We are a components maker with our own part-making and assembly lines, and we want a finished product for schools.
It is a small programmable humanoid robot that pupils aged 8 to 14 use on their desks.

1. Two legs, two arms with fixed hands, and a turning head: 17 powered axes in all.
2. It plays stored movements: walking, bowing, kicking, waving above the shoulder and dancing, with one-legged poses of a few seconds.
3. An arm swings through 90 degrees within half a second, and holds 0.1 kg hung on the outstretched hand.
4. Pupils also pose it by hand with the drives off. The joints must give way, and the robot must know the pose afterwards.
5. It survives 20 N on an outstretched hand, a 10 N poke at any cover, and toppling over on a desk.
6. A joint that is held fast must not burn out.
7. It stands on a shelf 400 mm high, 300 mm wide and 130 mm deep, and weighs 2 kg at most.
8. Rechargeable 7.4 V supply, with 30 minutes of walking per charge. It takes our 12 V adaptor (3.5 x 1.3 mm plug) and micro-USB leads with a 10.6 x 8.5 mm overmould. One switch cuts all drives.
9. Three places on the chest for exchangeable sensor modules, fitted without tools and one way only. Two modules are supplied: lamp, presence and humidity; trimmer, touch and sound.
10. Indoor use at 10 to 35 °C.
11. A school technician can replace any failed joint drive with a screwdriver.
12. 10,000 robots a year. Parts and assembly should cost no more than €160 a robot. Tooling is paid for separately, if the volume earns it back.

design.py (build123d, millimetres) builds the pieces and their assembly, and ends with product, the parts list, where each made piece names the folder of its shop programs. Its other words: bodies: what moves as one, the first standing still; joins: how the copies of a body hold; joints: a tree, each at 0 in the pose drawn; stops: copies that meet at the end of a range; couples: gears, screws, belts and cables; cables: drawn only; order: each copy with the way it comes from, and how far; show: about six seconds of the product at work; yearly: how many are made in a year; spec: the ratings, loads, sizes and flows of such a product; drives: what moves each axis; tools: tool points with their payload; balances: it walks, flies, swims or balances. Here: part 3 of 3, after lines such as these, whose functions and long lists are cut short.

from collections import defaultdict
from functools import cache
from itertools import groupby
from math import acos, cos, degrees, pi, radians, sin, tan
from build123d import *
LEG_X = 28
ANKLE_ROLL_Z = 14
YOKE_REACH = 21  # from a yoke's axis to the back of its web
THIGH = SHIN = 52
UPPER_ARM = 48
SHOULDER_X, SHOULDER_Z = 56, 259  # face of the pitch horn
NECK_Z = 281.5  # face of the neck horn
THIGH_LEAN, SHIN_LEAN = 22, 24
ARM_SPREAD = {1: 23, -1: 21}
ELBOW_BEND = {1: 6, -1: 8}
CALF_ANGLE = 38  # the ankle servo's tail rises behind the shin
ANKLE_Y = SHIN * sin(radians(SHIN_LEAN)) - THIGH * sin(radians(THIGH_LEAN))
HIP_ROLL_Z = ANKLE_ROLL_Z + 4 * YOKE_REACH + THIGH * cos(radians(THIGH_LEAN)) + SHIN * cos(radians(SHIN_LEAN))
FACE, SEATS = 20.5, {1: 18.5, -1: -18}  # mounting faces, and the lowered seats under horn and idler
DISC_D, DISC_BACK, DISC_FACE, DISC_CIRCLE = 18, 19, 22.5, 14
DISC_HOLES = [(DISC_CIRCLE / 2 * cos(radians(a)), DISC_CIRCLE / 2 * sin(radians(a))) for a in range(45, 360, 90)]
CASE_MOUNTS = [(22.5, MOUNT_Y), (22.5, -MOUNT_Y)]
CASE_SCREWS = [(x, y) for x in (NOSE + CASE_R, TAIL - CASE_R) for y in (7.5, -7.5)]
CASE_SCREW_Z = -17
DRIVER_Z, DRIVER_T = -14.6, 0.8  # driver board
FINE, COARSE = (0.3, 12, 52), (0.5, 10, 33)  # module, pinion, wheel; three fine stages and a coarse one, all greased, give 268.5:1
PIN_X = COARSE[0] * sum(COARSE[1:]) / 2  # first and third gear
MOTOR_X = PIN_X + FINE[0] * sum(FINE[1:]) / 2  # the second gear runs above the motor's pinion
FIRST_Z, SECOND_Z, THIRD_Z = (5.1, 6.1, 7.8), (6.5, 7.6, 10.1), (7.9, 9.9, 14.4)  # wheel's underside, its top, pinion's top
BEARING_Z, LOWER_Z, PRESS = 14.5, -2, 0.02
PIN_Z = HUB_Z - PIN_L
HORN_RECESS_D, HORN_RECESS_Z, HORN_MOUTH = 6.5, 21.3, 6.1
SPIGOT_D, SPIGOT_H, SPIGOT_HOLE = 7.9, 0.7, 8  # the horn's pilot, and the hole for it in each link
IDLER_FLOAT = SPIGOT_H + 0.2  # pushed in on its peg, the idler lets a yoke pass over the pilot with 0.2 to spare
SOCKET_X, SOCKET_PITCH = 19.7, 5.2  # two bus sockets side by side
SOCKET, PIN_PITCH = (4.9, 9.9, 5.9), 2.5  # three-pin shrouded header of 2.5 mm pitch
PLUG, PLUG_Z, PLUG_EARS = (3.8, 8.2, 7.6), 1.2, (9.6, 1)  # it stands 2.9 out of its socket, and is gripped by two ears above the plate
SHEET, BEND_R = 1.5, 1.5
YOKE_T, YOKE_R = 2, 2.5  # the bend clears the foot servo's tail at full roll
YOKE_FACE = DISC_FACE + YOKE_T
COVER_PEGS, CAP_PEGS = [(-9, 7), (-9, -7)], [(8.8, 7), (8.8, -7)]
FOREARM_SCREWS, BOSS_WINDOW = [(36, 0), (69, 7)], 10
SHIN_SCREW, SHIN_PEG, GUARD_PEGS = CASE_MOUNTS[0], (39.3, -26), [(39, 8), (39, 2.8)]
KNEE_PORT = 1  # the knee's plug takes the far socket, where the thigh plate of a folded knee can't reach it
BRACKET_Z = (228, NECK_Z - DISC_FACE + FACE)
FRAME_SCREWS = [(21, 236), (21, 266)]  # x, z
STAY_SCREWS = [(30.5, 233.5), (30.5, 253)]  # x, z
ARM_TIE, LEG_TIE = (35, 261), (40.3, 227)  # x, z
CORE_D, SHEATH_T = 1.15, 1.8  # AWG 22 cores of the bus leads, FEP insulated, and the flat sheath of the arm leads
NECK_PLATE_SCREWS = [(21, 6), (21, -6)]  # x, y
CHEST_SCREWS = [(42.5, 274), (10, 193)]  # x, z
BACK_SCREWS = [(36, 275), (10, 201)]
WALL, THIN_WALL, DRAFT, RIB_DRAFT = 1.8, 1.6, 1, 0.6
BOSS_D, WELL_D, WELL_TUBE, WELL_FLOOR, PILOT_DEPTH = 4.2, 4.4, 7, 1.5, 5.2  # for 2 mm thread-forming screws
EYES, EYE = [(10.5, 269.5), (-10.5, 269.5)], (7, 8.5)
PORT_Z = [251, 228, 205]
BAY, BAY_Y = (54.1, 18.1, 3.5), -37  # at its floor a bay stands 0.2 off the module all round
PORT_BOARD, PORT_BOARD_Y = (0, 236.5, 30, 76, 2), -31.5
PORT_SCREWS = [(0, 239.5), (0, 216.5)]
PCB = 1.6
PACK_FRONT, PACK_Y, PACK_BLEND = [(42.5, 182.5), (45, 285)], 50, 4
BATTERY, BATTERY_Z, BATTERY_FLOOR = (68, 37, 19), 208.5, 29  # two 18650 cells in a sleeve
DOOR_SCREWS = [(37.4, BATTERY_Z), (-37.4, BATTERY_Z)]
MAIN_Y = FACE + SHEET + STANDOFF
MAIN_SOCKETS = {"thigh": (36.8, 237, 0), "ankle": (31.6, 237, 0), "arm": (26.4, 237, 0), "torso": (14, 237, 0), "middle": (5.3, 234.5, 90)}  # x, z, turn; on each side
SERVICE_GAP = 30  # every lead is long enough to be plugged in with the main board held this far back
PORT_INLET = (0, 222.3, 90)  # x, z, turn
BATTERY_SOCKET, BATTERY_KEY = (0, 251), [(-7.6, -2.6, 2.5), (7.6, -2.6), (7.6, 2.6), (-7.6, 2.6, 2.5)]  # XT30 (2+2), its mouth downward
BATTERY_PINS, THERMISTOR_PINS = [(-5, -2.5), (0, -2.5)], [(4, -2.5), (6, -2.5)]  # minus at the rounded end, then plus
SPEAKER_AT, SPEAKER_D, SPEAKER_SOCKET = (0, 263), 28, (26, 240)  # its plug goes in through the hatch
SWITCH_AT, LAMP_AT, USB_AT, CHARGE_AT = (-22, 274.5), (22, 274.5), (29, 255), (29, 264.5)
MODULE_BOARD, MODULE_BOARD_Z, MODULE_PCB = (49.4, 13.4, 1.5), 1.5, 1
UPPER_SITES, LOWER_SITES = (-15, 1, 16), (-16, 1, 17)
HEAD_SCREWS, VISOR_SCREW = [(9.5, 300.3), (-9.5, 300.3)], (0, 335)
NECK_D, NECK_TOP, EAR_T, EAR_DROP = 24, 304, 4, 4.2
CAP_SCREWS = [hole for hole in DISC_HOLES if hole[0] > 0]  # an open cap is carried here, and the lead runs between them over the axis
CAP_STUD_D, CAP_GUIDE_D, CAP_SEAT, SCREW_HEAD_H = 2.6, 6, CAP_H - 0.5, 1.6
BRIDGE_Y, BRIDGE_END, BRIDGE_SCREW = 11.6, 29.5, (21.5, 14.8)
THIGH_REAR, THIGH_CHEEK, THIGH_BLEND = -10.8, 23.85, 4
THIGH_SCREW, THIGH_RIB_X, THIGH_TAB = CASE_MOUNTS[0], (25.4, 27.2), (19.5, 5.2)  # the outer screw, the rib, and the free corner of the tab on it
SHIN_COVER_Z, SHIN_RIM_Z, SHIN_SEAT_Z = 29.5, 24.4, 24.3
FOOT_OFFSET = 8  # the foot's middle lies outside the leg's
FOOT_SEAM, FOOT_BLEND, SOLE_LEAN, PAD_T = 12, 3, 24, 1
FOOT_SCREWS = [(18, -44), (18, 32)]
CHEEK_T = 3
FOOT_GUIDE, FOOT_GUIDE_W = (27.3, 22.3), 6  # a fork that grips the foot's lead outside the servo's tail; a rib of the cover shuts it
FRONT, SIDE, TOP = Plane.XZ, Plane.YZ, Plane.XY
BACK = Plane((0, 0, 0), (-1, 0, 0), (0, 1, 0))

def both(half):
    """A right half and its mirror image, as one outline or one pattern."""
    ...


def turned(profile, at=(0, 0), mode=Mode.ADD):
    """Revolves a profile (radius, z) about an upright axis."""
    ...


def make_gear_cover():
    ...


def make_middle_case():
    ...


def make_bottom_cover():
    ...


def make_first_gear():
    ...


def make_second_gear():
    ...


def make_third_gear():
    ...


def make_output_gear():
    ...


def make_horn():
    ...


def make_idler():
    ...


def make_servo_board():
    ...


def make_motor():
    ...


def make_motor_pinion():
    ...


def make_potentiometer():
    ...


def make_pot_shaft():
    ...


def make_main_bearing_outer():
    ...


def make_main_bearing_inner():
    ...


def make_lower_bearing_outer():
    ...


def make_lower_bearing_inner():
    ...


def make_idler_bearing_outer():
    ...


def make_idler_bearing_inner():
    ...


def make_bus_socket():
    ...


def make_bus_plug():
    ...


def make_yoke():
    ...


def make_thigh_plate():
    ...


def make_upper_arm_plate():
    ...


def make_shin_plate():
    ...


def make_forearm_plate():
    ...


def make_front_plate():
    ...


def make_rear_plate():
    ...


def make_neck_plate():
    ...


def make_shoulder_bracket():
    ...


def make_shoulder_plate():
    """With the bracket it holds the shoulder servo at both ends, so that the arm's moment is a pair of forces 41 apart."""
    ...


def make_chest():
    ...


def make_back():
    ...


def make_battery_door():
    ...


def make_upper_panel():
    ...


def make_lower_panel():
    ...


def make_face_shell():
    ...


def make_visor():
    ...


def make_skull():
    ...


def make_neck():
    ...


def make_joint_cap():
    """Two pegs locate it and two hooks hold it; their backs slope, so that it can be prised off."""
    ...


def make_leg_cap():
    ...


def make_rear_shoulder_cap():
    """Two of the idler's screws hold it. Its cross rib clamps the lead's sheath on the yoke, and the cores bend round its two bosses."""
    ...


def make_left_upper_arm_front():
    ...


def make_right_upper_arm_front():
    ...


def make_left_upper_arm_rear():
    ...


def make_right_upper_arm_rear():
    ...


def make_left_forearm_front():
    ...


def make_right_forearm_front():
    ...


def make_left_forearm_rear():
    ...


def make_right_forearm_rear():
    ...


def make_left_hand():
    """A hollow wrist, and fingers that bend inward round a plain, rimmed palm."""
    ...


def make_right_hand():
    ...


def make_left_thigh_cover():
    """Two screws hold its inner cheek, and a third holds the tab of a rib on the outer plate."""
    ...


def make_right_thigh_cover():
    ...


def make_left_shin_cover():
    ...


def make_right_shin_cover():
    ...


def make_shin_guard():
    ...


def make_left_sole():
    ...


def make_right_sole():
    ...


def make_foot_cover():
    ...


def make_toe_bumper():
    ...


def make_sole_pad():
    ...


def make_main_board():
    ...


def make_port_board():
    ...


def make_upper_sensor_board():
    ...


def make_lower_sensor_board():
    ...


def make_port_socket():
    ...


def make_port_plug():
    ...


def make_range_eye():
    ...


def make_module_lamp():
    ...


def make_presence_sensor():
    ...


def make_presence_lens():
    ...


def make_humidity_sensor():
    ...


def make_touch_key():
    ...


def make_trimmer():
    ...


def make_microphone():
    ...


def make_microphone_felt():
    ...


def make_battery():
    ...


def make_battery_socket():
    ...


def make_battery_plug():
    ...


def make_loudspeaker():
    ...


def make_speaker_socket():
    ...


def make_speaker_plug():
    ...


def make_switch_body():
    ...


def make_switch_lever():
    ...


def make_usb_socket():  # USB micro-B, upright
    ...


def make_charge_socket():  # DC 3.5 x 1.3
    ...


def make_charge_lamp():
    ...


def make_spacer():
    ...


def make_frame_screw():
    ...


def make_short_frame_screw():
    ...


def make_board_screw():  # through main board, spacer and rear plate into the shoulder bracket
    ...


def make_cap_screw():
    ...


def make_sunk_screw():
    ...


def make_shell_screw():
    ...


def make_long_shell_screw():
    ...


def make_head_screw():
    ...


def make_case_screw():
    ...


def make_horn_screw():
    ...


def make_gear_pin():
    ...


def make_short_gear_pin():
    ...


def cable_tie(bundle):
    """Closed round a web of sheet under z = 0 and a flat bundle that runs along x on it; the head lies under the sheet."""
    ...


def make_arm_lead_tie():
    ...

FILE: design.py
def make_leg_lead_tie():
    return cable_tie(2 * CORE_D)


def make_rivet():
    grip = 2 * YOKE_T
    with BuildPart() as rivet:
        turned([(0, 1.2), (0.9, 1), (1.75, 0), (1, 0), (1, -grip), (1.75, -grip), (0.9, -grip - 1), (0, -grip - 1.2)])
    return rivet.part


# ---------------------------------------------------------------- where each copy sits, what holds it, and when it goes in
PLACES, BODIES, IDLERS = defaultdict(list), defaultdict(list, torso=[]), {}
JOINS, JOINTS, COUPLES, DRIVES, CABLES, ORDER, TOOLS = [], [], [], [], [], [], []
HAND = {1: "left", -1: "right"}
FLIP, WORLD = Rot(180, 0, 0), Location()
IN, OUT = (0, 0, 1), (0, 0, -1)  # a servo's horn side and idler side
UP, DOWN, FORE, AFT = (0, 0, 1), (0, 0, -1), (0, -1, 0), (0, 1, 0)
GROUND_SIDE = -1  # in every bus socket's own frame ground lies at -y, supply in the middle and data at +y
BOARD_SOCKETS = {(branch, side): FRONT.location * Pos(side * x, z, -MAIN_Y) * Rot(0, 0, turn) for side in HAND for branch, (x, z, turn) in MAIN_SOCKETS.items()}
LEAD_Z = -27.05  # in a limb the leads lie between the disc screws' heads and the covers
LEAD_BEND, LEAD_FAN = 3.8, 14
INLET_X, OUTLET_X = (SOCKET_X + port * (SOCKET_PITCH / 2 + LEAD_BEND) for port in (-1, 1))  # where a lead begins to bend down into a servo's plug


def frame(origin, x, z):
    return Plane(origin, x, z).location


def at(place, *point):
    return [round(v, 3) for v in (place * Pos(*point)).position]


def along(place, way):
    return [round(v, 5) for v in (place * Pos(*way)).position - place.position]


def put(piece, place, body, held=None):
    PLACES[piece].append(place)
    copy = f"{piece}-{len(PLACES[piece])}"
    BODIES[body].append(copy)
    if held:
        JOINS.append([copy, *held])
    return copy


def step(copies, way=None, travel=30, place=WORLD):
    copies = [copies] if isinstance(copies, str) else copies
    return {"put": copies, "from": along(place, way), "travel": travel} if way else {"put": copies}


def group(name, *steps):
    ORDER.append({"group": name, "steps": list(steps)})
    return "@" + name


def screws(piece, place, points, level, body, way=None, travel=9):
    """A set of screws whose heads bear at a level; they come from that side of the place."""
    way = way or (1 if level > 0 else -1)
    return step([put(piece, place * Pos(x, y, level) * (WORLD if way > 0 else FLIP), body) for x, y in points], (0, 0, way), travel, place)


def disc_screws(place, body, sheet=YOKE_T):
    return [screws("Frame screw", place, DISC_HOLES, way * (DISC_FACE + sheet), body) for way in (1, -1)]


def mount_screws(place, body, ways=(1, -1), points=CASE_MOUNTS):
    return [screws("Shell screw", place, points, way * (FACE + SHEET), body) for way in ways]


def fork_step(part, way, place, idler):
    """A yoke slides over the discs while the idler is pushed in, and then drops onto the horn's pilot."""
    lift = along(place, (0, 0, (SPIGOT_H + IDLER_FLOAT) / 2))
    return {"put": [part], "path": [lift, [30 * v for v in way]], "aside": dict.fromkeys(idler, along(place, (0, 0, IDLER_FLOAT)))}


def servo_socket(place, port):
    """A servo's port -1 is the one next to the idler."""
    return place * Pos(SOCKET_X + port * SOCKET_PITCH / 2, 0, DRIVER_Z) * FLIP

def servo(name, place, body, link, link_body, moves, axis, limits, idler=True, ports=(-1, 1)):
    """One axis: the case is on body, the horn on link_body. Gives the servo as a group, and the step that plugs its leads in."""
    x, y, _ = along(place.inverse() * link, (1, 0, 0))
    angle = Vector(1, 0).get_signed_angle(Vector(x, y), Vector(0, 0, 1))
    sense = round(Vector(axis).dot(Vector(along(place, IN)))) * (-1 if moves == body else 1)
    angle -= 90 * round((angle + sense * sum(limits) / 2) / 90)  # all servos are built alike; the link takes the quarter turn of the horn that keeps its range between the stops
    shaft = place * Rot(0, 0, angle)
    middle, cover = put("Middle case", place, body), put("Gear cover", place, body)
    bottom, board = put("Bottom cover", place, body), put("Servo board", place * Pos(0, 0, DRIVER_Z), body)
    motor, pot = put("Motor", place, body, (middle, "glue")), put("Potentiometer", place, body, (middle, "glue"))
    pins = [put("Gear pin", place * Pos(PIN_X, 0, PIN_Z), body, (cover, "press")), put("Short gear pin", place * Pos(MOTOR_X, 0, SECOND_Z[0]), body, (cover, "press"))]
    sockets = {port: put("Bus socket", servo_socket(place, port), body, (board, "solder")) for port in (-1, 1)}
    JOINS.extend([[motor, board, "solder"], [pot, board, "solder"]])
    gears = [put("Output gear", shaft, link_body)]
    pot_shaft = put("Pot shaft", shaft, link_body, (gears[0], "press"))
    # The moulded seats only centre the bearings; their floors and the shaft's shoulders trap them
    upper, lower = ([put(f"{kind} bearing outer", place * Pos(0, 0, z), body, (seat, "press")), put(f"{kind} bearing inner", place * Pos(0, 0, z), link_body)]
                    for kind, z, seat in (("Main", BEARING_Z, cover), ("Lower", LOWER_Z, middle)))
    JOINTS.append({"name": name, "type": "hinge", "on": link_body if moves == body else body, "moves": moves, "at": at(place, 0, 0, 0), "axis": list(axis), "range": list(limits)})

    driver = name
    for piece, x, toward, (_, small, large) in (("Third gear", PIN_X, 0, COARSE), ("Second gear", MOTOR_X, 0, FINE), ("First gear", PIN_X, 180, FINE), ("Motor pinion", MOTOR_X, 0, FINE)):
        angle = toward + 180 + 180 / small - (angle - toward) * large / small
        stage = f"{name} {piece.lower()}"
        gears.append(put(piece, place * Pos(x, 0) * Rot(0, 0, angle % 360), stage))
        JOINTS.append({"name": stage, "type": "hinge", "on": body, "moves": stage, "at": at(place, x, 0, SECOND_Z[1]), "axis": along(place, IN)})
        COUPLES.append({"follows": stage, "drive": driver, "ratio": -sense * large / small, "between": [gears[-1], gears[-2]]})
        driver, sense = stage, 1
    # Peak: 7 mN m at the driver's limit of 2.2 A x 268.5 x 0.68. Rated is a third of that; the speed is that without load.
    DRIVES.append({"joint": name, "by": [motor, gears[4]], "rated": 0.42, "peak": 1.27, "speed": 460})

    # It is built in the upturned gear cover. The potentiometer goes onto the shaft in plain sight, and is glued where the shaft has centred it.
    steps = [
        step(cover), step(upper, OUT, 15, place), step(pins, OUT, 15, place), *(step(gear, OUT, 20, place) for gear in gears[:4]),
        step(group(f"{name} deck", step(middle), step(lower, IN, 10, place)), OUT, 20, place),
        step([motor, gears[4]], OUT, 30, place), step([pot, pot_shaft], OUT, 20, place),
        step(group(f"{name} driver", step(board), *(step(socket, OUT, 5, place) for socket in sockets.values())), OUT, 5, place),
        step(bottom, OUT, 10, place), screws("Case screw", place, CASE_SCREWS, CASE_SCREW_Z, body, travel=30),
        step(put("Horn", shaft, link_body), IN, 8, place), screws("Horn screw", shaft, [(0, 0)], HORN_RECESS_Z, link_body),
    ]
    if idler:
        disc, seat = put("Idler", shaft, link_body), place * Pos(0, 0, -DISC_BACK) * FLIP
        # This is the floating bearing: its inner ring slides on the peg, and the yoke or plate keeps the idler on.
        bearing = [put("Idler bearing outer", seat, link_body, (disc, "press")), put("Idler bearing inner", seat, body)]
        steps.append(step(group(f"{name} idler", step(disc), step(bearing, IN, 5, place)), OUT, 6, place))
        IDLERS[name] = [disc, *bearing]
    plugs = [put("Bus plug", servo_socket(place, port), body, (sockets[port], "press")) for port in ports]
    return group(f"{name} servo", *steps), step(plugs, OUT, 9, place)


def link_steps(plate, place, length, body, upper_servo):
    """A link's first plate goes onto the horn's pilot, the next servo onto that plate, and the second plate onto both."""
    horn_screws, idler_screws = disc_screws(place * Pos(length, 0), body, SHEET)
    return [step(put(plate, place, body), IN, 10, place), horn_screws, step(upper_servo, OUT, 50, place), step(put(plate, place * FLIP, body), OUT, 10, place), idler_screws]


def cross(body, first, second):
    """Two yokes riveted back to back."""
    yokes = [put("Yoke", place, body) for place in (first, second)]
    web = first * frame((YOKE_REACH, 0, 0), (0, 1, 0), (1, 0, 0))
    return group(f"{body} cross", step(yokes[0]), step(yokes[1], IN, 10, web), screws("Rivet", web, DISC_HOLES, YOKE_T, body)), yokes[1]


def cap(piece, yoke_place, yoke, body, way):
    place = yoke_place * (WORLD if way > 0 else FLIP) * Pos(0, 0, YOKE_FACE)
    return step(put(piece, place, body, (yoke, "snap")), IN, 8, place)


def socket_end(body, socket):
    """Where a lead leaves its plug, which way, and the side of its ground core."""
    return body, at(socket, 0, 0, PLUG_Z + PLUG[2]), along(socket, IN), along(socket, (0, GROUND_SIDE, 0))


def plug_end(body, place, port):
    return socket_end(body, servo_socket(place, port))


def board_end(branch, side):
    return socket_end("torso", BOARD_SOCKETS[branch, side])


def way_in_limb(body, place, side, *points, level=LEAD_Z):
    """Points at which a lead lies flat under a limb's covers."""
    return [(body, at(place, x, side * y, level), along(place, IN)) for x, y in points]


def way_flat(side, *points):
    """Points at which a lead lies flat before or behind the torso's plates."""
    return [("torso", [side * x, y, z], AFT) for x, y, z in points]


def way(body, side, *points):
    return [(body, [side * x, y, z]) for x, y, z in points]


def course(start, points, end):
    """Body, place and heading at each point of a cable."""
    bodies, spots = zip(*((p[0], Vector(*p[1])) for p in (start, *points, end)))
    headings = [Vector(*start[2])]
    for (_, _, *flat), a, b, c in zip(points, spots, spots[1:], spots[2:]):
        heading, normal = (b - a).normalized() + (c - b).normalized(), Vector(*flat)
        headings.append((heading - normal * normal.dot(heading)).normalized())
    return list(zip(bodies, spots, [*headings, -Vector(*end[2])]))


def wire(through, d, colour):
    CABLES.append({"d": d, "finish": f"{colour} rubber", "through": [[body, *([round(v, 3) for v in vector] for vector in rest)] for body, *rest in through]})


def ground_sides(first, points, headings):
    """The side on which the ground core lies at each point, if the lead isn't twisted."""
    sides = [Vector(*first)]
    for (_, _, *flat), heading in zip(points, headings):
        side = heading.cross(Vector(*flat)) if flat else (sides[-1] - heading * heading.dot(sides[-1])).normalized()
        sides.append(side if side.dot(sides[-1]) > 0 else -side)
    return sides[1:]


def lead(start, points, end, sheathed=()):
    """Ground, supply and data, side by side and pin to pin. They fan out to the plugs, and twist where they hang free. A sheath may cover them along some of the points."""
    middle = course(start, points, end)
    headings = [heading for _, _, heading in middle[1:-1]]
    stretches = [list(run) for free, run in groupby(range(len(points)), lambda k: len(points[k]) == 2) if free]
    meet = stretches[0][-1] + 1 if stretches else len(points)
    onward, back = ground_sides(start[3], points, headings), ground_sides(end[3], points[::-1], headings[::-1])[::-1]
    sides = [Vector(*start[3]), *onward[:meet], *back[meet:], Vector(*end[3])]
    if stretches:
        twist = onward[meet - 1].get_signed_angle(back[meet - 1], headings[meet - 1])
        for count, k in enumerate(stretches[0]):
            sides[k + 1] = onward[k].rotate(Axis((0, 0, 0), headings[k]), twist * count / (len(stretches[0]) - 1))
    to_plug = [min((spot - middle[0][1]).length, (spot - middle[-1][1]).length) for _, spot, _ in middle]
    pitches = [CORE_D + (PIN_PITCH - CORE_D) * cos(pi / 2 * min(distance / LEAD_FAN, 1)) ** 2 for distance in to_plug]
    for pin in (1, 0, -1):
        core = [(body, spot + side * (pin * pitch), heading) for (body, spot, heading), side, pitch in zip(middle, sides, pitches)]
        wire(core, CORE_D, "black")
        if sheathed:
            wire(core[points.index(sheathed[0]) + 1:][:len(sheathed)], SHEATH_T, "black")


def hip_roll_place(side):
    return frame((side * LEG_X, 0, HIP_ROLL_Z), UP, AFT)


def leg(side):
    """Gives the hip roll servo's steps, for the torso, and the steps that hang the leg on it."""
    hand, x, inward, outward_roll = HAND[side], side * LEG_X, (-side, 0, 0), (0, -side, 0)
    hip, thigh, shin, ankle, foot = (f"{hand} {link}" for link in ("hip", "thigh", "shin", "ankle", "foot"))
    roll_place, roll_yoke = hip_roll_place(side), frame((x, 0, HIP_ROLL_Z), DOWN, AFT)
    hip_yoke = frame((x, 0, HIP_ROLL_Z - 2 * YOKE_REACH), UP, inward)
    upper = hip_yoke * Rot(0, 0, 180 + side * THIGH_LEAN)
    lower = upper * Pos(THIGH, 0) * Rot(0, 0, -side * (THIGH_LEAN + SHIN_LEAN))
    calf = lower * Pos(SHIN, 0) * Rot(0, 0, -side * (90 + CALF_ANGLE))
    ankle_yoke = frame((x, ANKLE_Y, ANKLE_ROLL_Z + 2 * YOKE_REACH), DOWN, inward)
    foot_yoke, heel = frame((x, ANKLE_Y, ANKLE_ROLL_Z), UP, FORE), frame((x, ANKLE_Y, ANKLE_ROLL_Z), (side, 0, 0), FORE)
    ground, bend = Pos(x + side * FOOT_OFFSET, ANKLE_Y), THIGH_LEAN + SHIN_LEAN

    hip_roll, hip_roll_plugs = servo(f"{hip} roll", roll_place, "torso", roll_yoke, hip, hip, outward_roll, (-10, 60))
    hip_pitch, hip_plugs = servo(f"{hip} pitch", upper, thigh, hip_yoke, hip, thigh, (-1, 0, 0), (-40 - THIGH_LEAN, 90 - THIGH_LEAN))
    knee, knee_plugs = servo(f"{hand} knee", lower, shin, upper, thigh, shin, (1, 0, 0), (-bend, 120 - bend), ports=(KNEE_PORT,))
    ankle_pitch, ankle_plugs = servo(f"{ankle} pitch", calf, shin, ankle_yoke, ankle, ankle, (-1, 0, 0), (-60 - SHIN_LEAN, 60 - SHIN_LEAN))
    ankle_roll, foot_plug = servo(f"{ankle} roll", heel, foot, foot_yoke, ankle, foot, outward_roll, (-25, 25), ports=(-1,))
    hip_cross, hip_outer = cross(hip, roll_yoke, hip_yoke)
    ankle_cross, ankle_outer = cross(ankle, foot_yoke, ankle_yoke)

    sole = put(f"{hand.title()} sole", ground, foot)
    foot_group = group(
        foot, step(ankle_roll), fork_step(ankle_cross, UP, heel, IDLERS[f"{ankle} roll"]), *disc_screws(foot_yoke, ankle), foot_plug, step(sole, DOWN),
        *(screws("Long shell screw", heel, [(CASE_MOUNTS[0][0], side * CASE_MOUNTS[0][1])], k * (FACE + CHEEK_T), foot) for k in (1, -1)),
        {"put": [put("Foot cover", ground, foot)], "path": [[0, 0, 13.5], [-side * FOOT_OFFSET, 0, 0], [0, 0, 45]]},
        screws("Shell screw", ground, both(FOOT_SCREWS), FOOT_SEAM - WELL_FLOOR, foot, -1),
        step(put("Toe bumper", ground, foot, (sole, "glue")), DOWN, 10), step(put("Sole pad", ground, foot, (sole, "glue")), DOWN, 10))
    shin_group = group(
        shin, step(put("Shin plate", lower * (WORLD if side > 0 else FLIP) * Pos(0, 0, -FACE - SHEET), shin)),
        *(step(part, (0, 0, side), 50, lower) for part in (knee, ankle_pitch, put("Shin guard", lower * (WORLD if side > 0 else FLIP), shin))),
        step(put("Shin plate", lower * (WORLD if side > 0 else FLIP) * Pos(0, 0, FACE), shin), (0, 0, side), 10, lower),
        *mount_screws(lower, shin, (1,)), *mount_screws(lower, shin, (-1,), [CASE_MOUNTS[side > 0]]), *mount_screws(calf, shin), knee_plugs, ankle_plugs)
    whole = group(
        f"{hand} leg", step(shin_group), *link_steps("Thigh plate", upper, THIGH, thigh, hip_pitch),
        *mount_screws(upper, thigh, (-1,), [CASE_MOUNTS[side > 0]]), hip_plugs,
        fork_step(foot_group, DOWN, calf, IDLERS[f"{ankle} pitch"]), *disc_screws(ankle_yoke, ankle),
        fork_step(hip_cross, UP, upper, IDLERS[f"{hip} pitch"]), *disc_screws(hip_yoke, hip),
        step(put(f"{hand.title()} shin cover", lower, shin), OUT, 12, lower),
        screws("Long shell screw", lower, [(SHIN_SCREW[0], side * SHIN_SCREW[1])], -SHIN_SEAT_Z, shin),
        step(put(f"{hand.title()} thigh cover", upper, thigh), (0, side, 0), 35, upper),
        *(screws("Long shell screw", upper, [(mount_x, side * y)], THIGH_CHEEK - (y - THIGH_REAR) * tan(radians(RIB_DRAFT)), thigh) for mount_x, y in CASE_MOUNTS),
        screws("Long shell screw", upper, [(THIGH_SCREW[0], side * THIGH_SCREW[1])], -FACE - SHEET - WALL, thigh),
        cap("Leg cap", hip_yoke, hip_outer, hip, -1), cap("Leg cap", ankle_yoke, ankle_outer, ankle, -1))

    lead(board_end("torso", side), way("torso", side, (8.5, 23, 233), (8, 16, 226), (10, 13, 216), (11, 12, 205), (12, 6, 194), (12, -4, 194), (11, -10, 204), (9.5, -13, 215), (9.5, -21.5, 222))
         + way_flat(side, (15, -27.5, 222.5), (20, -28.7, 223.5), (25.5, -28.7, 221.3), (LEG_X, -28.7, 215.8)), plug_end("torso", roll_place, -1))

    def feed(branch, layer, lane):
        """From the main board through a service loop to the tie, then free past the hip roll and into the hip's cap."""
        (tie_x, tie_z), y = LEG_TIE, FACE + SHEET + (layer + 0.5) * CORE_D
        loop = [(x, y + SCREW_HEAD_H, z) for x, z in ((32 - 3 * layer, 244), (28.5, 250.5), (31.5, 255.5), (37.5, 255.3), (tie_x, 249.5))]
        return board_end(branch, side), (
            way_flat(side, *loop, *((tie_x, y, tie_z + z) for z in (7, 0, -4)))
            + way("torso", side, (43.5, 20.5 + layer, 215.5 - 3 * layer), (44, 11 + 1.2 * lane, 209 - 1.2 * lane), (43, 3 + 1.2 * lane, 203 - lane))
            + [(hip, [side * x, lane, z], (side * cos(radians(lean)), 0, sin(radians(lean)))) for x, z, lean in ((45, 183, 25), (51, 176.5, 50))]
            + way_in_limb(hip, hip_yoke, side, (19, lane), (17, lane), (7, lane), (4.5, lane)))

    # A leg has two feeds, each for two servos. They cross the pitch joints side by side, over the axis.
    lane = 1.5 * CORE_D
    start, points = feed("thigh", 0, -lane)
    lead(start, points + way_in_limb(thigh, upper, side, (6.5, 2), (INLET_X, 0)), plug_end(thigh, upper, -1))
    lead(plug_end(thigh, upper, 1), way_in_limb(thigh, upper, side, (OUTLET_X, 0), (30, 0.3), (38, 3.8), (THIGH - 6, 3.2)) + way_in_limb(shin, lower, side, (5, 1.8), (INLET_X + SOCKET_PITCH, 0)),
         plug_end(shin, lower, KNEE_PORT))
    start, points = feed("ankle", 1, lane)
    lead(start, points + way_in_limb(thigh, upper, side, (5, -6), (16, -5.2), (26, -5.2), (36, -2), (THIGH - 7, -0.5))
         + way_in_limb(shin, lower, side, (5, -2.2), (14, -5.2), (25, -6), (32, -12.7)), plug_end(shin, calf, 1))
    # The foot's lead drops from the ankle's cap into the foot outside the servo's tail, where its slack lies, and runs through the guide to the plug.
    guide_x, guide_y, plug_y = FOOT_OFFSET + FOOT_GUIDE[0], ANKLE_Y + FOOT_GUIDE[1], ANKLE_Y + FOOT_GUIDE[1] + 1 + LEAD_BEND
    lead(plug_end(shin, calf, -1), way_in_limb(shin, calf, side, (INLET_X, 0), (4, 0)) + way_in_limb(ankle, ankle_yoke, side, (4, 0), (16, 0), (YOKE_REACH, 0))
         + way(foot, side, (62.5, -2, 17.5), (63, 3, 10.5), (63, 11, 11))
         + [(foot, [side * (LEG_X + guide_x), y, ANKLE_ROLL_Z], inward) for y in (guide_y - 6, guide_y - 2, guide_y + 1)]
         + [(foot, [side * (LEG_X + x), plug_y, ANKLE_ROLL_Z], AFT) for x in (guide_x - LEAD_BEND, INLET_X + 2 * LEAD_BEND)], plug_end(foot, heel, -1))
    return step(hip_roll, AFT, 50), [*mount_screws(roll_place, "torso"), hip_roll_plugs], [fork_step(whole, DOWN, roll_place, IDLERS[f"{hip} roll"]), *disc_screws(roll_yoke, hip)]


def arm(side):
    """Gives the step that sets the arm, with its shoulder servo and bracket, on the front plate."""
    hand, outward, spread, bend = HAND[side], (side, 0, 0), ARM_SPREAD[side], ELBOW_BEND[side]
    shoulder, upper_arm, forearm = (f"{hand} {link}" for link in ("shoulder", "upper arm", "forearm"))
    pitch_place = frame((side * (SHOULDER_X - DISC_FACE), 0, SHOULDER_Z), DOWN, outward)
    yoke_place = frame((side * (SHOULDER_X + YOKE_REACH), 0, SHOULDER_Z), (-side, 0, 0), FORE)
    upper = yoke_place * Rot(0, 0, side * (90 + spread))
    lower = upper * Pos(UPPER_ARM, 0) * Rot(0, 0, -side * bend)

    pitch, pitch_plugs = servo(f"{shoulder} pitch", pitch_place, "torso", pitch_place, shoulder, shoulder, (-1, 0, 0), (-90, 90), idler=False, ports=(1,))
    roll, roll_plugs = servo(f"{shoulder} roll", upper, upper_arm, yoke_place, shoulder, upper_arm, (0, -side, 0), (-spread, 160 - spread))
    elbow, elbow_plug = servo(f"{hand} elbow", lower, forearm, upper, upper_arm, forearm, (0, -side, 0), (bend - 90, bend + 90), ports=(-1,))

    yoke = put("Yoke", yoke_place, shoulder)
    bracket = group(
        f"{shoulder} bracket", step(put("Shoulder bracket", Rot(0, 0, 90 - 90 * side), "torso")), step(pitch, outward), *mount_screws(pitch_place, "torso", (-1,)), pitch_plugs,
        step(put("Shoulder plate", Rot(0, 0, 90 - 90 * side), "torso"), outward), screws("Sunk screw", pitch_place, CASE_MOUNTS, FACE + SHEET, "torso"),
        step(yoke, outward, 10), screws("Frame screw", pitch_place, DISC_HOLES, YOKE_FACE, shoulder))
    palm = put(f"{hand.title()} hand", lower, forearm)
    whole = group(
        f"{hand} arm", step(elbow), *(step(put("Forearm plate", lower * turn * Pos(0, 0, FACE), forearm), IN, 10, lower * turn) for turn in (WORLD, FLIP)),
        *mount_screws(lower, forearm), elbow_plug, *link_steps("Upper arm plate", upper, UPPER_ARM, upper_arm, roll), *mount_screws(upper, upper_arm), roll_plugs,
        step(put(f"{hand.title()} forearm front", lower, forearm), FORE), step(palm, AFT, 45), step(put(f"{hand.title()} forearm rear", lower, forearm), AFT),
        screws("Shell screw", lower, [(x, side * y) for x, y in FOREARM_SCREWS], -WELL_FLOOR, forearm),
        step(put(f"{hand.title()} upper arm front", upper, upper_arm), FORE), step(put(f"{hand.title()} upper arm rear", upper, upper_arm), AFT),
        screws("Shell screw", upper, [(BRIDGE_SCREW[0], side * BRIDGE_SCREW[1])], -WELL_FLOOR, upper_arm),
        fork_step(bracket, (-side, 0, 0), upper, IDLERS[f"{shoulder} roll"]), screws("Frame screw", yoke_place, DISC_HOLES, YOKE_FACE, shoulder),
        screws("Frame screw", yoke_place, [hole for hole in DISC_HOLES if hole not in CAP_SCREWS], -YOKE_FACE, shoulder), cap("Joint cap", yoke_place, yoke, shoulder, 1),
        step(put("Rear shoulder cap", yoke_place * FLIP * Pos(0, 0, YOKE_FACE), shoulder), AFT, 8), screws("Cap screw", yoke_place, CAP_SCREWS, -YOKE_FACE - CAP_SEAT, shoulder, travel=12))
    TOOLS.append({"on": palm, "at": at(lower, 110, -side * 12, 0), "payload_kg": 0.1})

    lead(plug_end("torso", hip_roll_place(side), 1), way_flat(side, (LEG_X, LEAD_Z, 220.3), (26.3, LEAD_Z, 225.3), (21, LEAD_Z, 227.5), (14, LEAD_Z, 227))
         + way("torso", side, (9.5, -21.5, 227), (7, -12, 225.5), (4.5, -3.5, 226), (4, 0, 231.5)), plug_end("torso", pitch_place, 1))
    # The arm's lead is sheathed from its tie on the rear plate to the clamp in the shoulder's cap. Between them lies the slack for the pitch; that for the roll is a bow in the cap.
    x, z = ARM_TIE
    outside = (way_flat(side, *((x + run, FACE + SHEET + SHEATH_T / 2, z) for run in (-2, 3, 8)))
               + way("torso", side, (47.5, 24.8, z), (49.5, 29.5, z + 0.5), (49.5, 39, z + 4.5), (50.5, 46, z + 4), (53.5, 49.5, z - 1), (56.5, 46, z - 5.5), (58, 40, z - 5))
               + way(shoulder, side, (SHOULDER_X + 1, 32, SHOULDER_Z)) + way_in_limb(shoulder, yoke_place, side, (13.5, 0), (CAP_PEGS[0][0], 0), level=-YOKE_FACE - SHEATH_T / 2 + 0.15))
    lead(board_end("arm", side), way_flat(side, (21, 24.5, 243), (14.5, 24.5, 246), (12.5, 24.5, 253), (14.5, 24, 259.5), (21, 23.5, z), (28, 23, z)) + outside
         + way_in_limb(shoulder, yoke_place, side, (CAP_SCREWS[0][0], 0), level=LEAD_Z + 1) + way_in_limb(upper_arm, upper, side, (4.5, 2), (INLET_X, 0)), plug_end(upper_arm, upper, -1), outside)
    lead(plug_end(upper_arm, upper, 1), way_in_limb(upper_arm, upper, side, (OUTLET_X, 0), (36, 0), (UPPER_ARM - 2, 0)) + way_in_limb(forearm, lower, side, (5, 0), (INLET_X, 0)), plug_end(forearm, lower, -1))
    return step(whole, AFT, 60)


def sensor_module(name, z, socket, sites, sensors):
    place = FRONT.offset(-BAY_Y).location * Pos(0, z)
    board = put(f"{name} sensor board", place * Pos(0, 0, MODULE_BOARD_Z), "torso")
    plug = put("Port plug", place, "torso", (board, "solder"))
    JOINS.append([plug, socket, "magnet"])
    steps = [step(board), step(plug, AFT, 5)]
    for x, (sensor, *rest) in zip(sites, sensors):
        seat = place * Pos(x, 0, MODULE_BOARD_Z + MODULE_PCB)
        steps.append(step([put(sensor, seat, "torso", (board, "solder")), *(put(part, seat, "torso") for part in rest)], FORE, 10))
    return step(group(f"{name.lower()} module", *steps, step(put(f"{name} panel", place, "torso", (board, "glue")), FORE, 12)), FORE, 10)


def robot():
    front, rear, plate = FRONT.location, BACK.location, FACE + SHEET
    legs, arms = [leg(side) for side in HAND], [arm(side) for side in HAND]
    neck_place = frame((0, 0, NECK_Z - DISC_FACE), AFT, UP)
    neck, neck_plug = servo("neck", neck_place, "torso", neck_place, "head", "head", UP, (-90, 90), idler=False, ports=(-1,))
    neck_group = group("neck plate", step(neck), step(put("Neck plate", Pos(0, 0, BRACKET_Z[1]), "torso"), UP, 10), *mount_screws(neck_place, "torso", (1,)), neck_plug)

    main = put("Main board", front * Pos(0, 0, -MAIN_Y - PCB), "torso")
    sockets = {put("Bus socket", place, "torso", (main, "solder")): place for place in BOARD_SOCKETS.values()}
    inlet_place = frame((BATTERY_SOCKET[0], MAIN_Y + PCB + BATTERY_KEY[2][1], BATTERY_SOCKET[1]), (1, 0, 0), DOWN)
    inlet = put("Battery socket", inlet_place, "torso", (main, "solder"))
    switch, lamp, usb, charge, sound = (front * Pos(*spot, -MAIN_Y - PCB) * FLIP for spot in (SWITCH_AT, LAMP_AT, USB_AT, CHARGE_AT, SPEAKER_SOCKET))
    outlet = put("Speaker socket", sound, "torso", (main, "solder"))
    spacers = [put("Spacer", rear * Pos(*spot, plate), "torso", (main, "solder")) for spot in both(FRAME_SCREWS)]
    main_group = group(
        "main board", step(main), *(step(socket, FORE, 10) for socket in sockets), step(spacers, FORE, 10), step([inlet, outlet], AFT, 10),
        step([put("Bus plug", place, "torso", (socket, "press")) for socket, place in sockets.items()], FORE, 10),
        step([put("Switch body", switch, "torso", (main, "solder")), put("Switch lever", switch, "power lever")], AFT, 15),
        step([put(piece, place, "torso", (main, "solder")) for piece, place in (("USB socket", usb), ("Charge socket", charge), ("Charge lamp", lamp))], AFT, 15))
    JOINTS.append({"name": "power", "type": "slide", "on": "torso", "moves": "power lever", "at": at(switch, 0, 0, 6), "axis": [1, 0, 0], "range": [0, 4]})

    port = put("Port board", front * Pos(0, 0, -PORT_BOARD_Y - PCB), "torso")
    ports = [put("Port socket", front * Pos(0, z, -PORT_BOARD_Y), "torso", (port, "solder")) for z in PORT_Z]
    eyes = [put("Range eye", front * Pos(*eye, -PORT_BOARD_Y), "torso", (port, "solder")) for eye in EYES]
    feed_place = front * Pos(*PORT_INLET[:2], -PORT_BOARD_Y - PCB) * Rot(0, 0, PORT_INLET[2]) * FLIP
    feed = put("Bus socket", feed_place, "torso", (port, "solder"))
    feed_plug = put("Bus plug", feed_place, "torso", (feed, "press"))
    port_group = group("port board", step(port), step(ports + eyes, FORE, 10), step(feed, AFT, 10), step(feed_plug, AFT, 10))
    chest = group("chest", step(put("Chest", WORLD, "torso")), step(port_group, AFT, 45), screws("Shell screw", front, PORT_SCREWS, -PORT_BOARD_Y - PCB, "torso", -1))
    shell = put("Back", WORLD, "torso")
    back = group("back", step(shell), step(put("Loudspeaker", rear * Pos(*SPEAKER_AT, PACK_Y - WALL - 0.8), "torso", (shell, "glue")), FORE, 55))
    head = group("head", step(put("Skull", WORLD, "head")), step(put("Visor", WORLD, "head"), FORE), screws("Shell screw", rear, [VISOR_SCREW], WELL_FLOOR, "head"))
    modules = [sensor_module("Upper", PORT_Z[0], ports[0], UPPER_SITES, (["Module lamp"], ["Presence sensor", "Presence lens"], ["Humidity sensor"])),
               sensor_module("Lower", PORT_Z[2], ports[2], LOWER_SITES, (["Trimmer"], ["Touch key"], ["Microphone", "Microphone felt"]))]
    rear_plate = put("Rear plate", rear * Pos(0, 0, FACE), "torso")
    ties = [put(piece, rear * Pos(*spot, plate) * Rot(0, 0, turn), "torso", (rear_plate, "tie"))
            for piece, site, turn in (("Arm lead tie", ARM_TIE, 0), ("Leg lead tie", LEG_TIE, 90)) for spot in both([site])]

    ORDER.extend([
        step(put("Front plate", front * Pos(0, 0, FACE), "torso")), *(limb[0] for limb in legs), *arms,
        screws("Short frame screw", front, both(FRAME_SCREWS + STAY_SCREWS), plate, "torso"),
        step(rear_plate, AFT, 10), screws("Short frame screw", rear, both(STAY_SCREWS), plate, "torso"), *legs[0][1], *legs[1][1],
        step(neck_group, UP, 50), screws("Short frame screw", WORLD, both(NECK_PLATE_SCREWS), BRACKET_Z[1] + SHEET, "torso"),
        *(item for limb in legs for item in limb[-1]), {"put": ties, "in_place": "tied"},
        step(chest, FORE, 45), screws("Shell screw", front, both(CHEST_SCREWS), FACE, "torso", -1, 70),
        step(main_group, AFT, SERVICE_GAP), screws("Board screw", rear, both(FRAME_SCREWS), MAIN_Y + PCB, "torso", travel=30),
        step(back, AFT, 60), screws("Frame screw", rear, both(BACK_SCREWS), plate + WELL_FLOOR + 1, "torso"),
        step(put("Neck", WORLD, "head"), UP, 10), screws("Frame screw", WORLD, DISC_HOLES, NECK_Z + SHEET, "head"),
        step(put("Face shell", WORLD, "head"), FORE), step(head, AFT, 45), screws("Head screw", rear, HEAD_SCREWS, EAR_T / 2 + WELL_FLOOR, "head"),
        step(put("Speaker plug", sound, "torso", (outlet, "press")), AFT, 15),
        step(put("Battery", WORLD, "torso"), AFT), {"put": [put("Battery plug", inlet_place, "torso", (inlet, "press"))], "path": [[0, 0, -6.2], [0, 15, 0]]},
        step(put("Battery door", WORLD, "torso"), AFT, 10), screws("Shell screw", rear, DOOR_SCREWS, PACK_Y, "torso"), *modules])

    # The service loops of these leads, and of the torso's two, hang between the hip roll servos.
    lead(board_end("middle", 1), way("torso", 1, (4.8, 24, 231), (4, 18.5, 224), (4, 17.5, 215), (4, 11, 209), (3.5, 4.5, 215), (1.5, 10, 223), (0, 16, 229.5)), plug_end("torso", neck_place, -1))
    lead(board_end("middle", -1), way("torso", -1, (4.8, 24, 231), (4, 18, 223.5), (4.5, 13, 207), (5, 7, 197), (5, -2, 197), (3.5, -8, 207), (1, -12, 218)), socket_end("torso", feed_place))
    # The pack's four wires lie in a loop, long enough to lift it out of its bay before it is unplugged.
    loop = course(("torso", [-30, MAIN_Y + 4.2, BATTERY_Z + BATTERY[1] / 2 - 0.8], UP), [], ("torso", at(inlet_place, 0, 0, 15), DOWN))
    loop[1:1] = [("torso", Vector(x, MAIN_Y + 6.5, z), Vector(*heading)) for x, z, heading in ((-30, 236.5, UP), (-23.7, 242.8, (1, 0, 0)), (-17.4, 236.3, DOWN), (-10, 229.7, (1, 0, 0)))]
    for (pin, _), offset, d, colour in zip(BATTERY_PINS + THERMISTOR_PINS, (-0.9, 0.9, 2.2, 3), (1.8, 1.8, 0.8, 0.8), ("black", "red", "white", "white")):
        shifts = [offset] * (len(loop) - 1) + [pin]
        wire([(body, spot + Vector(*AFT).cross(heading) * shift, heading) for (body, spot, heading), shift in zip(loop, shifts)], d, colour)
    # The loudspeaker's wires hang out of the hatch while the back goes on.
    for pole, colour in ((-1, "black"), (1, "red")):
        tag = ("torso", [7 + pole, PACK_Y - WALL - 3.9, SPEAKER_AT[1] - 6 + pole], FORE)
        slack = way("torso", 1, (10 + pole, 41.4, 254.5 + pole / 2), (15 + pole / 2, 44, 249), (17 + pole / 2, 45, 241), (17.5 + pole / 2, 45, 234),
                    (22, 45.5, 230 + pole / 2), *((SPEAKER_SOCKET[0] - pole / 2, y, z) for y, z in ((46.8, 233.5), (47.4, 237.4))))
        wire(course(tag, slack, ("torso", at(sound, -pole * 0.6, 0, 5), AFT)), 0.8, colour)


robot()


def copies(name, piece):
    return [place * piece for place in PLACES[name]]


if __name__ == "__main__":
    assembly = Compound(children=[
        *copies("Gear cover", make_gear_cover()),  # Gear cover
        *copies("Middle case", make_middle_case()),  # Middle case
        *copies("Bottom cover", make_bottom_cover()),  # Bottom cover
        *copies("First gear", make_first_gear()),  # First gear
        *copies("Second gear", make_second_gear()),  # Second gear
        *copies("Third gear", make_third_gear()),  # Third gear
        *copies("Output gear", make_output_gear()),  # Output gear
        *copies("Horn", make_horn()),  # Horn
        *copies("Idler", make_idler()),  # Idler
        *copies("Yoke", make_yoke()),  # Yoke
        *copies("Thigh plate", make_thigh_plate()),  # Thigh plate
        *copies("Shin plate", make_shin_plate()),  # Shin plate
        *copies("Upper arm plate", make_upper_arm_plate()),  # Upper arm plate
        *copies("Forearm plate", make_forearm_plate()),  # Forearm plate
        *copies("Front plate", make_front_plate()),  # Front plate
        *copies("Rear plate", make_rear_plate()),  # Rear plate
        *copies("Neck plate", make_neck_plate()),  # Neck plate
        *copies("Shoulder bracket", make_shoulder_bracket()),  # Shoulder bracket
        *copies("Shoulder plate", make_shoulder_plate()),  # Shoulder plate
        *copies("Chest", make_chest()),  # Chest
        *copies("Back", make_back()),  # Back
        *copies("Battery door", make_battery_door()),  # Battery door
        *copies("Face shell", make_face_shell()),  # Face shell
        *copies("Skull", make_skull()),  # Skull
        *copies("Joint cap", make_joint_cap()),  # Joint cap
        *copies("Leg cap", make_leg_cap()),  # Leg cap
        *copies("Rear shoulder cap", make_rear_shoulder_cap()),  # Rear shoulder cap
        *copies("Left hand", make_left_hand()),  # Left hand
        *copies("Right hand", make_right_hand()),  # Right hand
        *copies("Foot cover", make_foot_cover()),  # Foot cover
        *copies("Left upper arm front", make_left_upper_arm_front()),  # Left upper arm front
        *copies("Right upper arm front", make_right_upper_arm_front()),  # Right upper arm front
        *copies("Left upper arm rear", make_left_upper_arm_rear()),  # Left upper arm rear
        *copies("Right upper arm rear", make_right_upper_arm_rear()),  # Right upper arm rear
        *copies("Left forearm front", make_left_forearm_front()),  # Left forearm front
        *copies("Right forearm front", make_right_forearm_front()),  # Right forearm front
        *copies("Left forearm rear", make_left_forearm_rear()),  # Left forearm rear
        *copies("Right forearm rear", make_right_forearm_rear()),  # Right forearm rear
        *copies("Left thigh cover", make_left_thigh_cover()),  # Left thigh cover
        *copies("Right thigh cover", make_right_thigh_cover()),  # Right thigh cover
        *copies("Left shin cover", make_left_shin_cover()),  # Left shin cover
        *copies("Right shin cover", make_right_shin_cover()),  # Right shin cover
        *copies("Left sole", make_left_sole()),  # Left sole
        *copies("Right sole", make_right_sole()),  # Right sole
        *copies("Shin guard", make_shin_guard()),  # Shin guard
        *copies("Neck", make_neck()),  # Neck
        *copies("Visor", make_visor()),  # Visor
        *copies("Upper panel", make_upper_panel()),  # Upper panel
        *copies("Lower panel", make_lower_panel()),  # Lower panel
        *copies("Toe bumper", make_toe_bumper()),  # Toe bumper
        *copies("Sole pad", make_sole_pad()),  # Sole pad
        *copies("Servo board", make_servo_board()),  # Servo board
        *copies("Main board", make_main_board()),  # Main board
        *copies("Port board", make_port_board()),  # Port board
        *copies("Upper sensor board", make_upper_sensor_board()),  # Upper sensor board
        *copies("Lower sensor board", make_lower_sensor_board()),  # Lower sensor board
        *copies("Motor", make_motor()),  # Motor
        *copies("Motor pinion", make_motor_pinion()),  # Motor pinion
        *copies("Potentiometer", make_potentiometer()),  # Potentiometer
        *copies("Pot shaft", make_pot_shaft()),  # Pot shaft
        *copies("Main bearing outer", make_main_bearing_outer()),  # Main bearing outer
        *copies("Main bearing inner", make_main_bearing_inner()),  # Main bearing inner
        *copies("Lower bearing outer", make_lower_bearing_outer()),  # Lower bearing outer
        *copies("Lower bearing inner", make_lower_bearing_inner()),  # Lower bearing inner
        *copies("Idler bearing outer", make_idler_bearing_outer()),  # Idler bearing outer

        *copies("Idler bearing inner", make_idler_bearing_inner()),  # Idler bearing inner
        *copies("Bus socket", make_bus_socket()),  # Bus socket
        *copies("Bus plug", make_bus_plug()),  # Bus plug
        *copies("Port socket", make_port_socket()),  # Port socket
        *copies("Port plug", make_port_plug()),  # Port plug
        *copies("Range eye", make_range_eye()),  # Range eye
        *copies("Module lamp", make_module_lamp()),  # Module lamp
        *copies("Presence sensor", make_presence_sensor()),  # Presence sensor
        *copies("Presence lens", make_presence_lens()),  # Presence lens
        *copies("Humidity sensor", make_humidity_sensor()),  # Humidity sensor
        *copies("Touch key", make_touch_key()),  # Touch key
        *copies("Trimmer", make_trimmer()),  # Trimmer
        *copies("Microphone", make_microphone()),  # Microphone
        *copies("Microphone felt", make_microphone_felt()),  # Microphone felt
        *copies("Battery", make_battery()),  # Battery
        *copies("Battery socket", make_battery_socket()),  # Battery socket
        *copies("Battery plug", make_battery_plug()),  # Battery plug
        *copies("Loudspeaker", make_loudspeaker()),  # Loudspeaker
        *copies("Speaker socket", make_speaker_socket()),  # Speaker socket
        *copies("Speaker plug", make_speaker_plug()),  # Speaker plug
        *copies("Switch body", make_switch_body()),  # Switch body
        *copies("Switch lever", make_switch_lever()),  # Switch lever
        *copies("USB socket", make_usb_socket()),  # USB socket
        *copies("Charge socket", make_charge_socket()),  # Charge socket
        *copies("Charge lamp", make_charge_lamp()),  # Charge lamp
        *copies("Spacer", make_spacer()),  # Spacer
        *copies("Horn screw", make_horn_screw()),  # Horn screw
        *copies("Gear pin", make_gear_pin()),  # Gear pin
        *copies("Short gear pin", make_short_gear_pin()),  # Short gear pin
        *copies("Frame screw", make_frame_screw()),  # Frame screw
        *copies("Short frame screw", make_short_frame_screw()),  # Short frame screw
        *copies("Board screw", make_board_screw()),  # Board screw
        *copies("Cap screw", make_cap_screw()),  # Cap screw
        *copies("Sunk screw", make_sunk_screw()),  # Sunk screw
        *copies("Shell screw", make_shell_screw()),  # Shell screw
        *copies("Long shell screw", make_long_shell_screw()),  # Long shell screw
        *copies("Head screw", make_head_screw()),  # Head screw
        *copies("Case screw", make_case_screw()),  # Case screw
        *copies("Rivet", make_rivet()),  # Rivet
        *copies("Arm lead tie", make_arm_lead_tie()),  # Arm lead tie
        *copies("Leg lead tie", make_leg_lead_tie()),  # Leg lead tie
    ])

WHITE, BLACK, ALUMINIUM = "#f5f5f7 plastic", "#262626 plastic", "aluminium"
MOTOR = "brushed DC motor 16 x 17 with pinion and locating hole, 7.4 V, 21000 rpm, 3 ohm, 7 mN m at 2.2 A"
POT = "hollow-shaft servo potentiometer 5k, 12 mm, 220 degrees, with a sprung rotor for a 3 mm D shaft"
MR126, MR104, MR74 = (f"miniature ball bearing {size}" for size in ("MR126 6x12x3", "MR104ZZ 4x10x4", "MR74ZZ 4x7x2.5"))
SWITCH = "slide switch SPDT, 12.7 x 6.9, 4 mm travel, lever 4"
PIR, MIC = "pyroelectric presence sensor 3.3 V, 12 mm, through-hole", "electret microphone 9.7 mm, through-hole"


def made(name, material, finish):
    return {name: {"folder": name.lower().replace(" ", "_"), "material": material, "finish": finish}}


def bought(name, sold_as, material, finish, grams, *threads):
    listed = [{"male": male, "d": d, "pitch": pitch, "from": [0, 0, start], "to": [0, 0, end]} for male, d, pitch, start, end in threads]
    return {name: {"bought": sold_as, "material": material, "finish": finish, "grams": grams, **({"threads": listed} if listed else {})}}


def pose(seconds, **angles):
    return {"move": {drive["joint"]: angles.get(drive["joint"].replace(" ", "_"), 0) for drive in DRIVES}, "seconds": seconds}


product = {
    "name": "Classroom humanoid robot, 17 axes",
    "yearly": 10000,
    "pieces": {
        **made("Gear cover", "PA6-GF30", BLACK),
        **made("Middle case", "PA6-GF30", BLACK),
        **made("Bottom cover", "PA6-GF30", BLACK),
        **made("First gear", "alloy steel 42CrMo4", "steel"),
        **made("Second gear", "alloy steel 42CrMo4", "steel"),
        **made("Third gear", "alloy steel 42CrMo4", "steel"),
        **made("Output gear", "alloy steel 42CrMo4", "steel"),
        **made("Horn", "aluminium 6061-T6", ALUMINIUM),
        **made("Idler", "aluminium 6061-T6", ALUMINIUM),
        **made("Yoke", "aluminium 5052-H32", ALUMINIUM),
        **made("Thigh plate", "aluminium 5052-H32", ALUMINIUM),
        **made("Shin plate", "aluminium 5052-H32", ALUMINIUM),
        **made("Upper arm plate", "aluminium 5052-H32", ALUMINIUM),
        **made("Forearm plate", "aluminium 5052-H32", ALUMINIUM),
        **made("Front plate", "aluminium 5052-H32", ALUMINIUM),
        **made("Rear plate", "aluminium 5052-H32", ALUMINIUM),
        **made("Neck plate", "aluminium 5052-H32", ALUMINIUM),
        **made("Shoulder bracket", "aluminium 5052-H32", ALUMINIUM),
        **made("Shoulder plate", "aluminium 5052-H32", "black anodised aluminium"),
        **made("Chest", "ABS", WHITE),
        **made("Back", "ABS", WHITE),
        **made("Battery door", "ABS", WHITE),
        **made("Face shell", "ABS", WHITE),
        **made("Skull", "ABS", WHITE),
        **made("Joint cap", "ABS", WHITE),
        **made("Leg cap", "ABS", WHITE),
        **made("Rear shoulder cap", "ABS", WHITE),
        **made("Left hand", "ABS", WHITE),
        **made("Right hand", "ABS", WHITE),
        **made("Foot cover", "ABS", WHITE),
        **made("Left upper arm front", "ABS", WHITE),
        **made("Right upper arm front", "ABS", WHITE),
        **made("Left upper arm rear", "ABS", WHITE),
        **made("Right upper arm rear", "ABS", WHITE),
        **made("Left forearm front", "ABS", WHITE),
        **made("Right forearm front", "ABS", WHITE),
        **made("Left forearm rear", "ABS", WHITE),
        **made("Right forearm rear", "ABS", WHITE),
        **made("Left thigh cover", "ABS", WHITE),
        **made("Right thigh cover", "ABS", WHITE),
        **made("Left shin cover", "ABS", WHITE),
        **made("Right shin cover", "ABS", WHITE),
        **made("Left sole", "ABS", WHITE),
        **made("Right sole", "ABS", WHITE),
        **made("Shin guard", "ABS", BLACK),
        **made("Neck", "ABS", "#4a4c5c plastic"),
        **made("Visor", "PC", "#26262a plastic"),
        **made("Upper panel", "PC", "#55585e plastic"),
        **made("Lower panel", "PC", "#55585e plastic"),
        **made("Toe bumper", "rubber NBR", "black rubber"),
        **made("Sole pad", "rubber NBR", "black rubber"),
        **made("Servo board", "FR4", "green"),
        **made("Main board", "FR4", "green"),
        **made("Port board", "FR4", "green"),
        **made("Upper sensor board", "FR4", "green"),
        **made("Lower sensor board", "FR4", "green"),
        **bought("Motor", MOTOR, "steel", "zinc steel", 16),
        **bought("Motor pinion", MOTOR, "brass", "brass", 0.4),
        **bought("Potentiometer", POT, "PBT", "blue plastic", 1.5),
        **bought("Pot shaft", POT, "acetal (POM)", "white plastic", 0.1),
        **bought("Main bearing outer", MR126, "bearing steel", "steel", 0.8),
        **bought("Main bearing inner", MR126, "bearing steel", "steel", 0.45),
        **bought("Lower bearing outer", MR104, "bearing steel", "steel", 0.9),
        **bought("Lower bearing inner", MR104, "bearing steel", "steel", 0.45),
        **bought("Idler bearing outer", MR74, "bearing steel", "steel", 0.2),
        **bought("Idler bearing inner", MR74, "bearing steel", "steel", 0.15),
        **bought("Bus socket", "3-pin shrouded header, 2.5 mm pitch, surface mount, 5 A", "PA9T", "#e8e2d0 plastic", 0.3),
        **bought("Bus plug", "keyed 3-pin crimp plug, 2.5 mm pitch, 5 A", "PA66", "#e8e2d0 plastic", 0.3),
        **bought("Port socket", "3-pole pad connector with magnet, 27 x 5, 4 N, through-hole", "PA66 and neodymium magnet", "black plastic", 2),
        **bought("Port plug", "3-pole pogo connector with magnet, 27 x 5, through-hole", "PA66 and neodymium magnet", "black plastic", 1),
        **bought("Range eye", "infrared range sensor 3.3 V, analogue, through-hole", "PC", "black plastic", 0.6),
        **bought("Module lamp", "blue LED 4 mm, 3 V 5 mA", "epoxy", "#9fb4d8 plastic", 0.2),
        **bought("Presence sensor", PIR, "steel", "#e6e2dc plastic", 1.2),
        **bought("Presence lens", PIR, "HDPE", "#3a3432 plastic", 0.1),
        **bought("Humidity sensor", "humidity sensor 3.3 V, one wire, through-hole", "ABS", WHITE, 0.8),
        **bought("Touch key", "capacitive touch sensor 3.3 V, through-hole", "ABS", WHITE, 0.8),
        **bought("Trimmer", "trimmer 10k, 7 x 7, through-hole", "PBT", "#6f8fb5 plastic", 0.4),
        **bought("Microphone", MIC, "aluminium", ALUMINIUM, 0.7),
        **bought("Microphone felt", MIC, "polyester", "black", 0.02),
        **bought("Battery", "lithium-ion battery pack 2S 7.4 V 2200 mAh, 20 A, with protection, balancer and 10k thermistor", "PVC", "blue plastic", 100),
        **bought("Battery socket", "XT30 (2+2) right-angle board socket, 15 A, 30 A peak", "PA66", "yellow plastic", 1),
        **bought("Battery plug", "XT30 (2+2) cable plug, 15 A, 30 A peak", "PA66", "yellow plastic", 1.2),
        **bought("Loudspeaker", "loudspeaker 28 x 5, 8 ohm, 0.5 W", "steel", "blackened steel", 5.5),
        **bought("Speaker socket", "2-pin shrouded header, 1.25 mm pitch, 1 A", "PA66", "#e8e2d0 plastic", 0.1),
        **bought("Speaker plug", "2-pin crimp plug, 1.25 mm pitch, 1 A", "PA66", "#e8e2d0 plastic", 0.05),
        **bought("Switch body", SWITCH, "steel", "zinc steel", 1.5),
        **bought("Switch lever", SWITCH, "acetal (POM)", "black plastic", 0.3),
        **bought("USB socket", "USB micro-B socket, upright, through-hole", "steel", "zinc steel", 0.5),
        **bought("Charge socket", "DC socket 3.5 x 1.3, upright, through-hole, 2 A", "PBT", "black plastic", 0.8),
        **bought("Charge lamp", "red LED 3 mm on a spacer, 2 V 5 mA", "epoxy", "red plastic", 0.2),
        **bought("Spacer", "round brass spacer 4 x 16, bore 2.2, tinned for soldering to a board", "brass", "steel", 1.2),
        **bought("Board screw", "pan head machine screw M2x25, cross recess", "steel", "zinc steel", 0.6, (True, 2, 0.4, 0, -25)),
        **bought("Horn screw", "wafer head screw M2.5x5, cross recess", "steel", "zinc steel", 0.5, (True, 2.5, 0.45, 0, -5)),
        **bought("Sunk screw", "countersunk thread-forming screw for plastics 2x8, cross recess", "steel", "blackened steel", 0.2, (True, 2, -0.9, -1, -8)),
        **bought("Gear pin", "hardened dowel pin 2 m6 x 16, steel, ISO 8734", "bearing steel", "steel", 0.4),
        **bought("Short gear pin", "hardened dowel pin 2 m6 x 12, steel, ISO 8734", "bearing steel", "steel", 0.3),
        **bought("Arm lead tie", "nylon cable tie 2.5 wide, 80 N, closed flat round a sheathed lead", "PA66", "white plastic", 0.3),
        **bought("Leg lead tie", "nylon cable tie 2.5 wide, 80 N, closed flat round two leads", "PA66", "white plastic", 0.3),
        # Machine screws go in with thread-locking compound, which isn't listed as a join
        "Frame screw": {"bought": "ISO7045 M2x5"},
        "Short frame screw": {"bought": "ISO7045 M2x4"},
        "Cap screw": {"bought": "ISO7045 M2x10"},
        "Shell screw": {"bought": "TAPPING 2x6"},
        "Long shell screw": {"bought": "TAPPING 2x8"},
        "Head screw": {"bought": "TAPPING 2x10"},
        "Case screw": {"bought": "TAPPING 1.6x26"},
        "Rivet": {"bought": "RIVET 2x4"},
    },
    "bodies": dict(BODIES),
    "joins": JOINS,
    "joints": JOINTS,  # hip roll, shoulder roll and elbow reach their ends only with the limb beside them moved aside
    "stops": [{"joint": "power", "at": end, "between": ["Switch lever-1", "Switch body-1"]} for end in (0, 4)],
    "couples": COUPLES,
    "drives": DRIVES,
    "tools": TOOLS,
    "balances": True,
    # Rails: the pack gives 7.4 V (8.4 V full), 3 A walking and 12.4 A with every joint at rated torque, through a 20 A fuse and a MOSFET to the servo bus.
    #   The rear slide switch works the MOSFET's gate and so cuts every drive. The controller reads each servo's current and keeps the sum under 15 A.
    #   A charger on the main board makes 8.4 V, 1 A from a 12 V adaptor (10 to 20 V do), lights the charge lamp, and stops by the pack's thermistor.
    #   A regulator on the main board gives 3.3 V, 0.1 A, to controller, inertial chip, radio and storage.
    #   A second one, behind a filter, gives 3.3 V, 0.2 A, to the class D bridge alone: 0.47 W into the loudspeaker. A TVS array guards the USB lines.
    #   Each servo board and the port board make their own 3.3 V from the bus.
    # Each motor is soldered to the bridge on its servo board, each potentiometer to that board's analogue input. A shunt and a comparator limit the motor to 2.2 A;
    #   after half a second there the servo falls back to 1.2 A, and it goes limp when the thermistor at the motor reads 70 C.
    # Three-core leads (ground, supply, data; all pin to pin) run in ten branches, each behind a self-resetting fuse that has tripped at its plug's 5 A.
    #   Eight feed two servos each: hip roll and shoulder pitch, hip pitch and knee, ankle pitch and ankle roll, shoulder roll and elbow
    #   (1.5 A rated, 4.4 A at peak, 2.4 A with both blocked; the fuse holds 2.5 A). The other two feed
    #   the neck (1.5 A fuse), and the port board with the range eyes and the sensor modules (0.5 A fuse).
    # The pack (plus, minus, thermistor) and the loudspeaker plug into the main board under the battery door. There are no brakes.
    "cables": CABLES,
    "order": ORDER,
    "show": [
        pose(0.8, left_hip_pitch=35, left_knee=50, left_ankle_pitch=15, left_shoulder_pitch=-40, right_shoulder_pitch=55, neck=-20),
        pose(0.8, right_hip_pitch=35, right_knee=50, right_ankle_pitch=15, right_shoulder_pitch=-40, left_shoulder_pitch=55, neck=20),
        pose(0.6, right_hip_pitch=50, right_knee=-35, right_ankle_pitch=-30, left_shoulder_roll=60, right_shoulder_roll=60),
        pose(0.5, right_hip_pitch=25, right_knee=45, right_ankle_pitch=20, left_shoulder_roll=65, right_shoulder_roll=65),
        pose(0.8, right_hip_roll=30, right_ankle_roll=-20, left_shoulder_roll=105, left_elbow=55, right_shoulder_roll=60, neck=50),
        pose(0.5, left_shoulder_roll=90, right_shoulder_roll=90, left_elbow=70, right_elbow=70),
        pose(0.8, left_hip_roll=30, left_ankle_roll=-20, right_shoulder_roll=105, right_elbow=55, left_shoulder_roll=60, neck=-50),
        pose(0.6, left_shoulder_roll=70, right_shoulder_roll=70, left_elbow=-50, right_elbow=-50),
        pose(0.7),
    ],
    "spec": {"size": [None, 118, 346], "grams": 1800, "volts": 7.4},
}
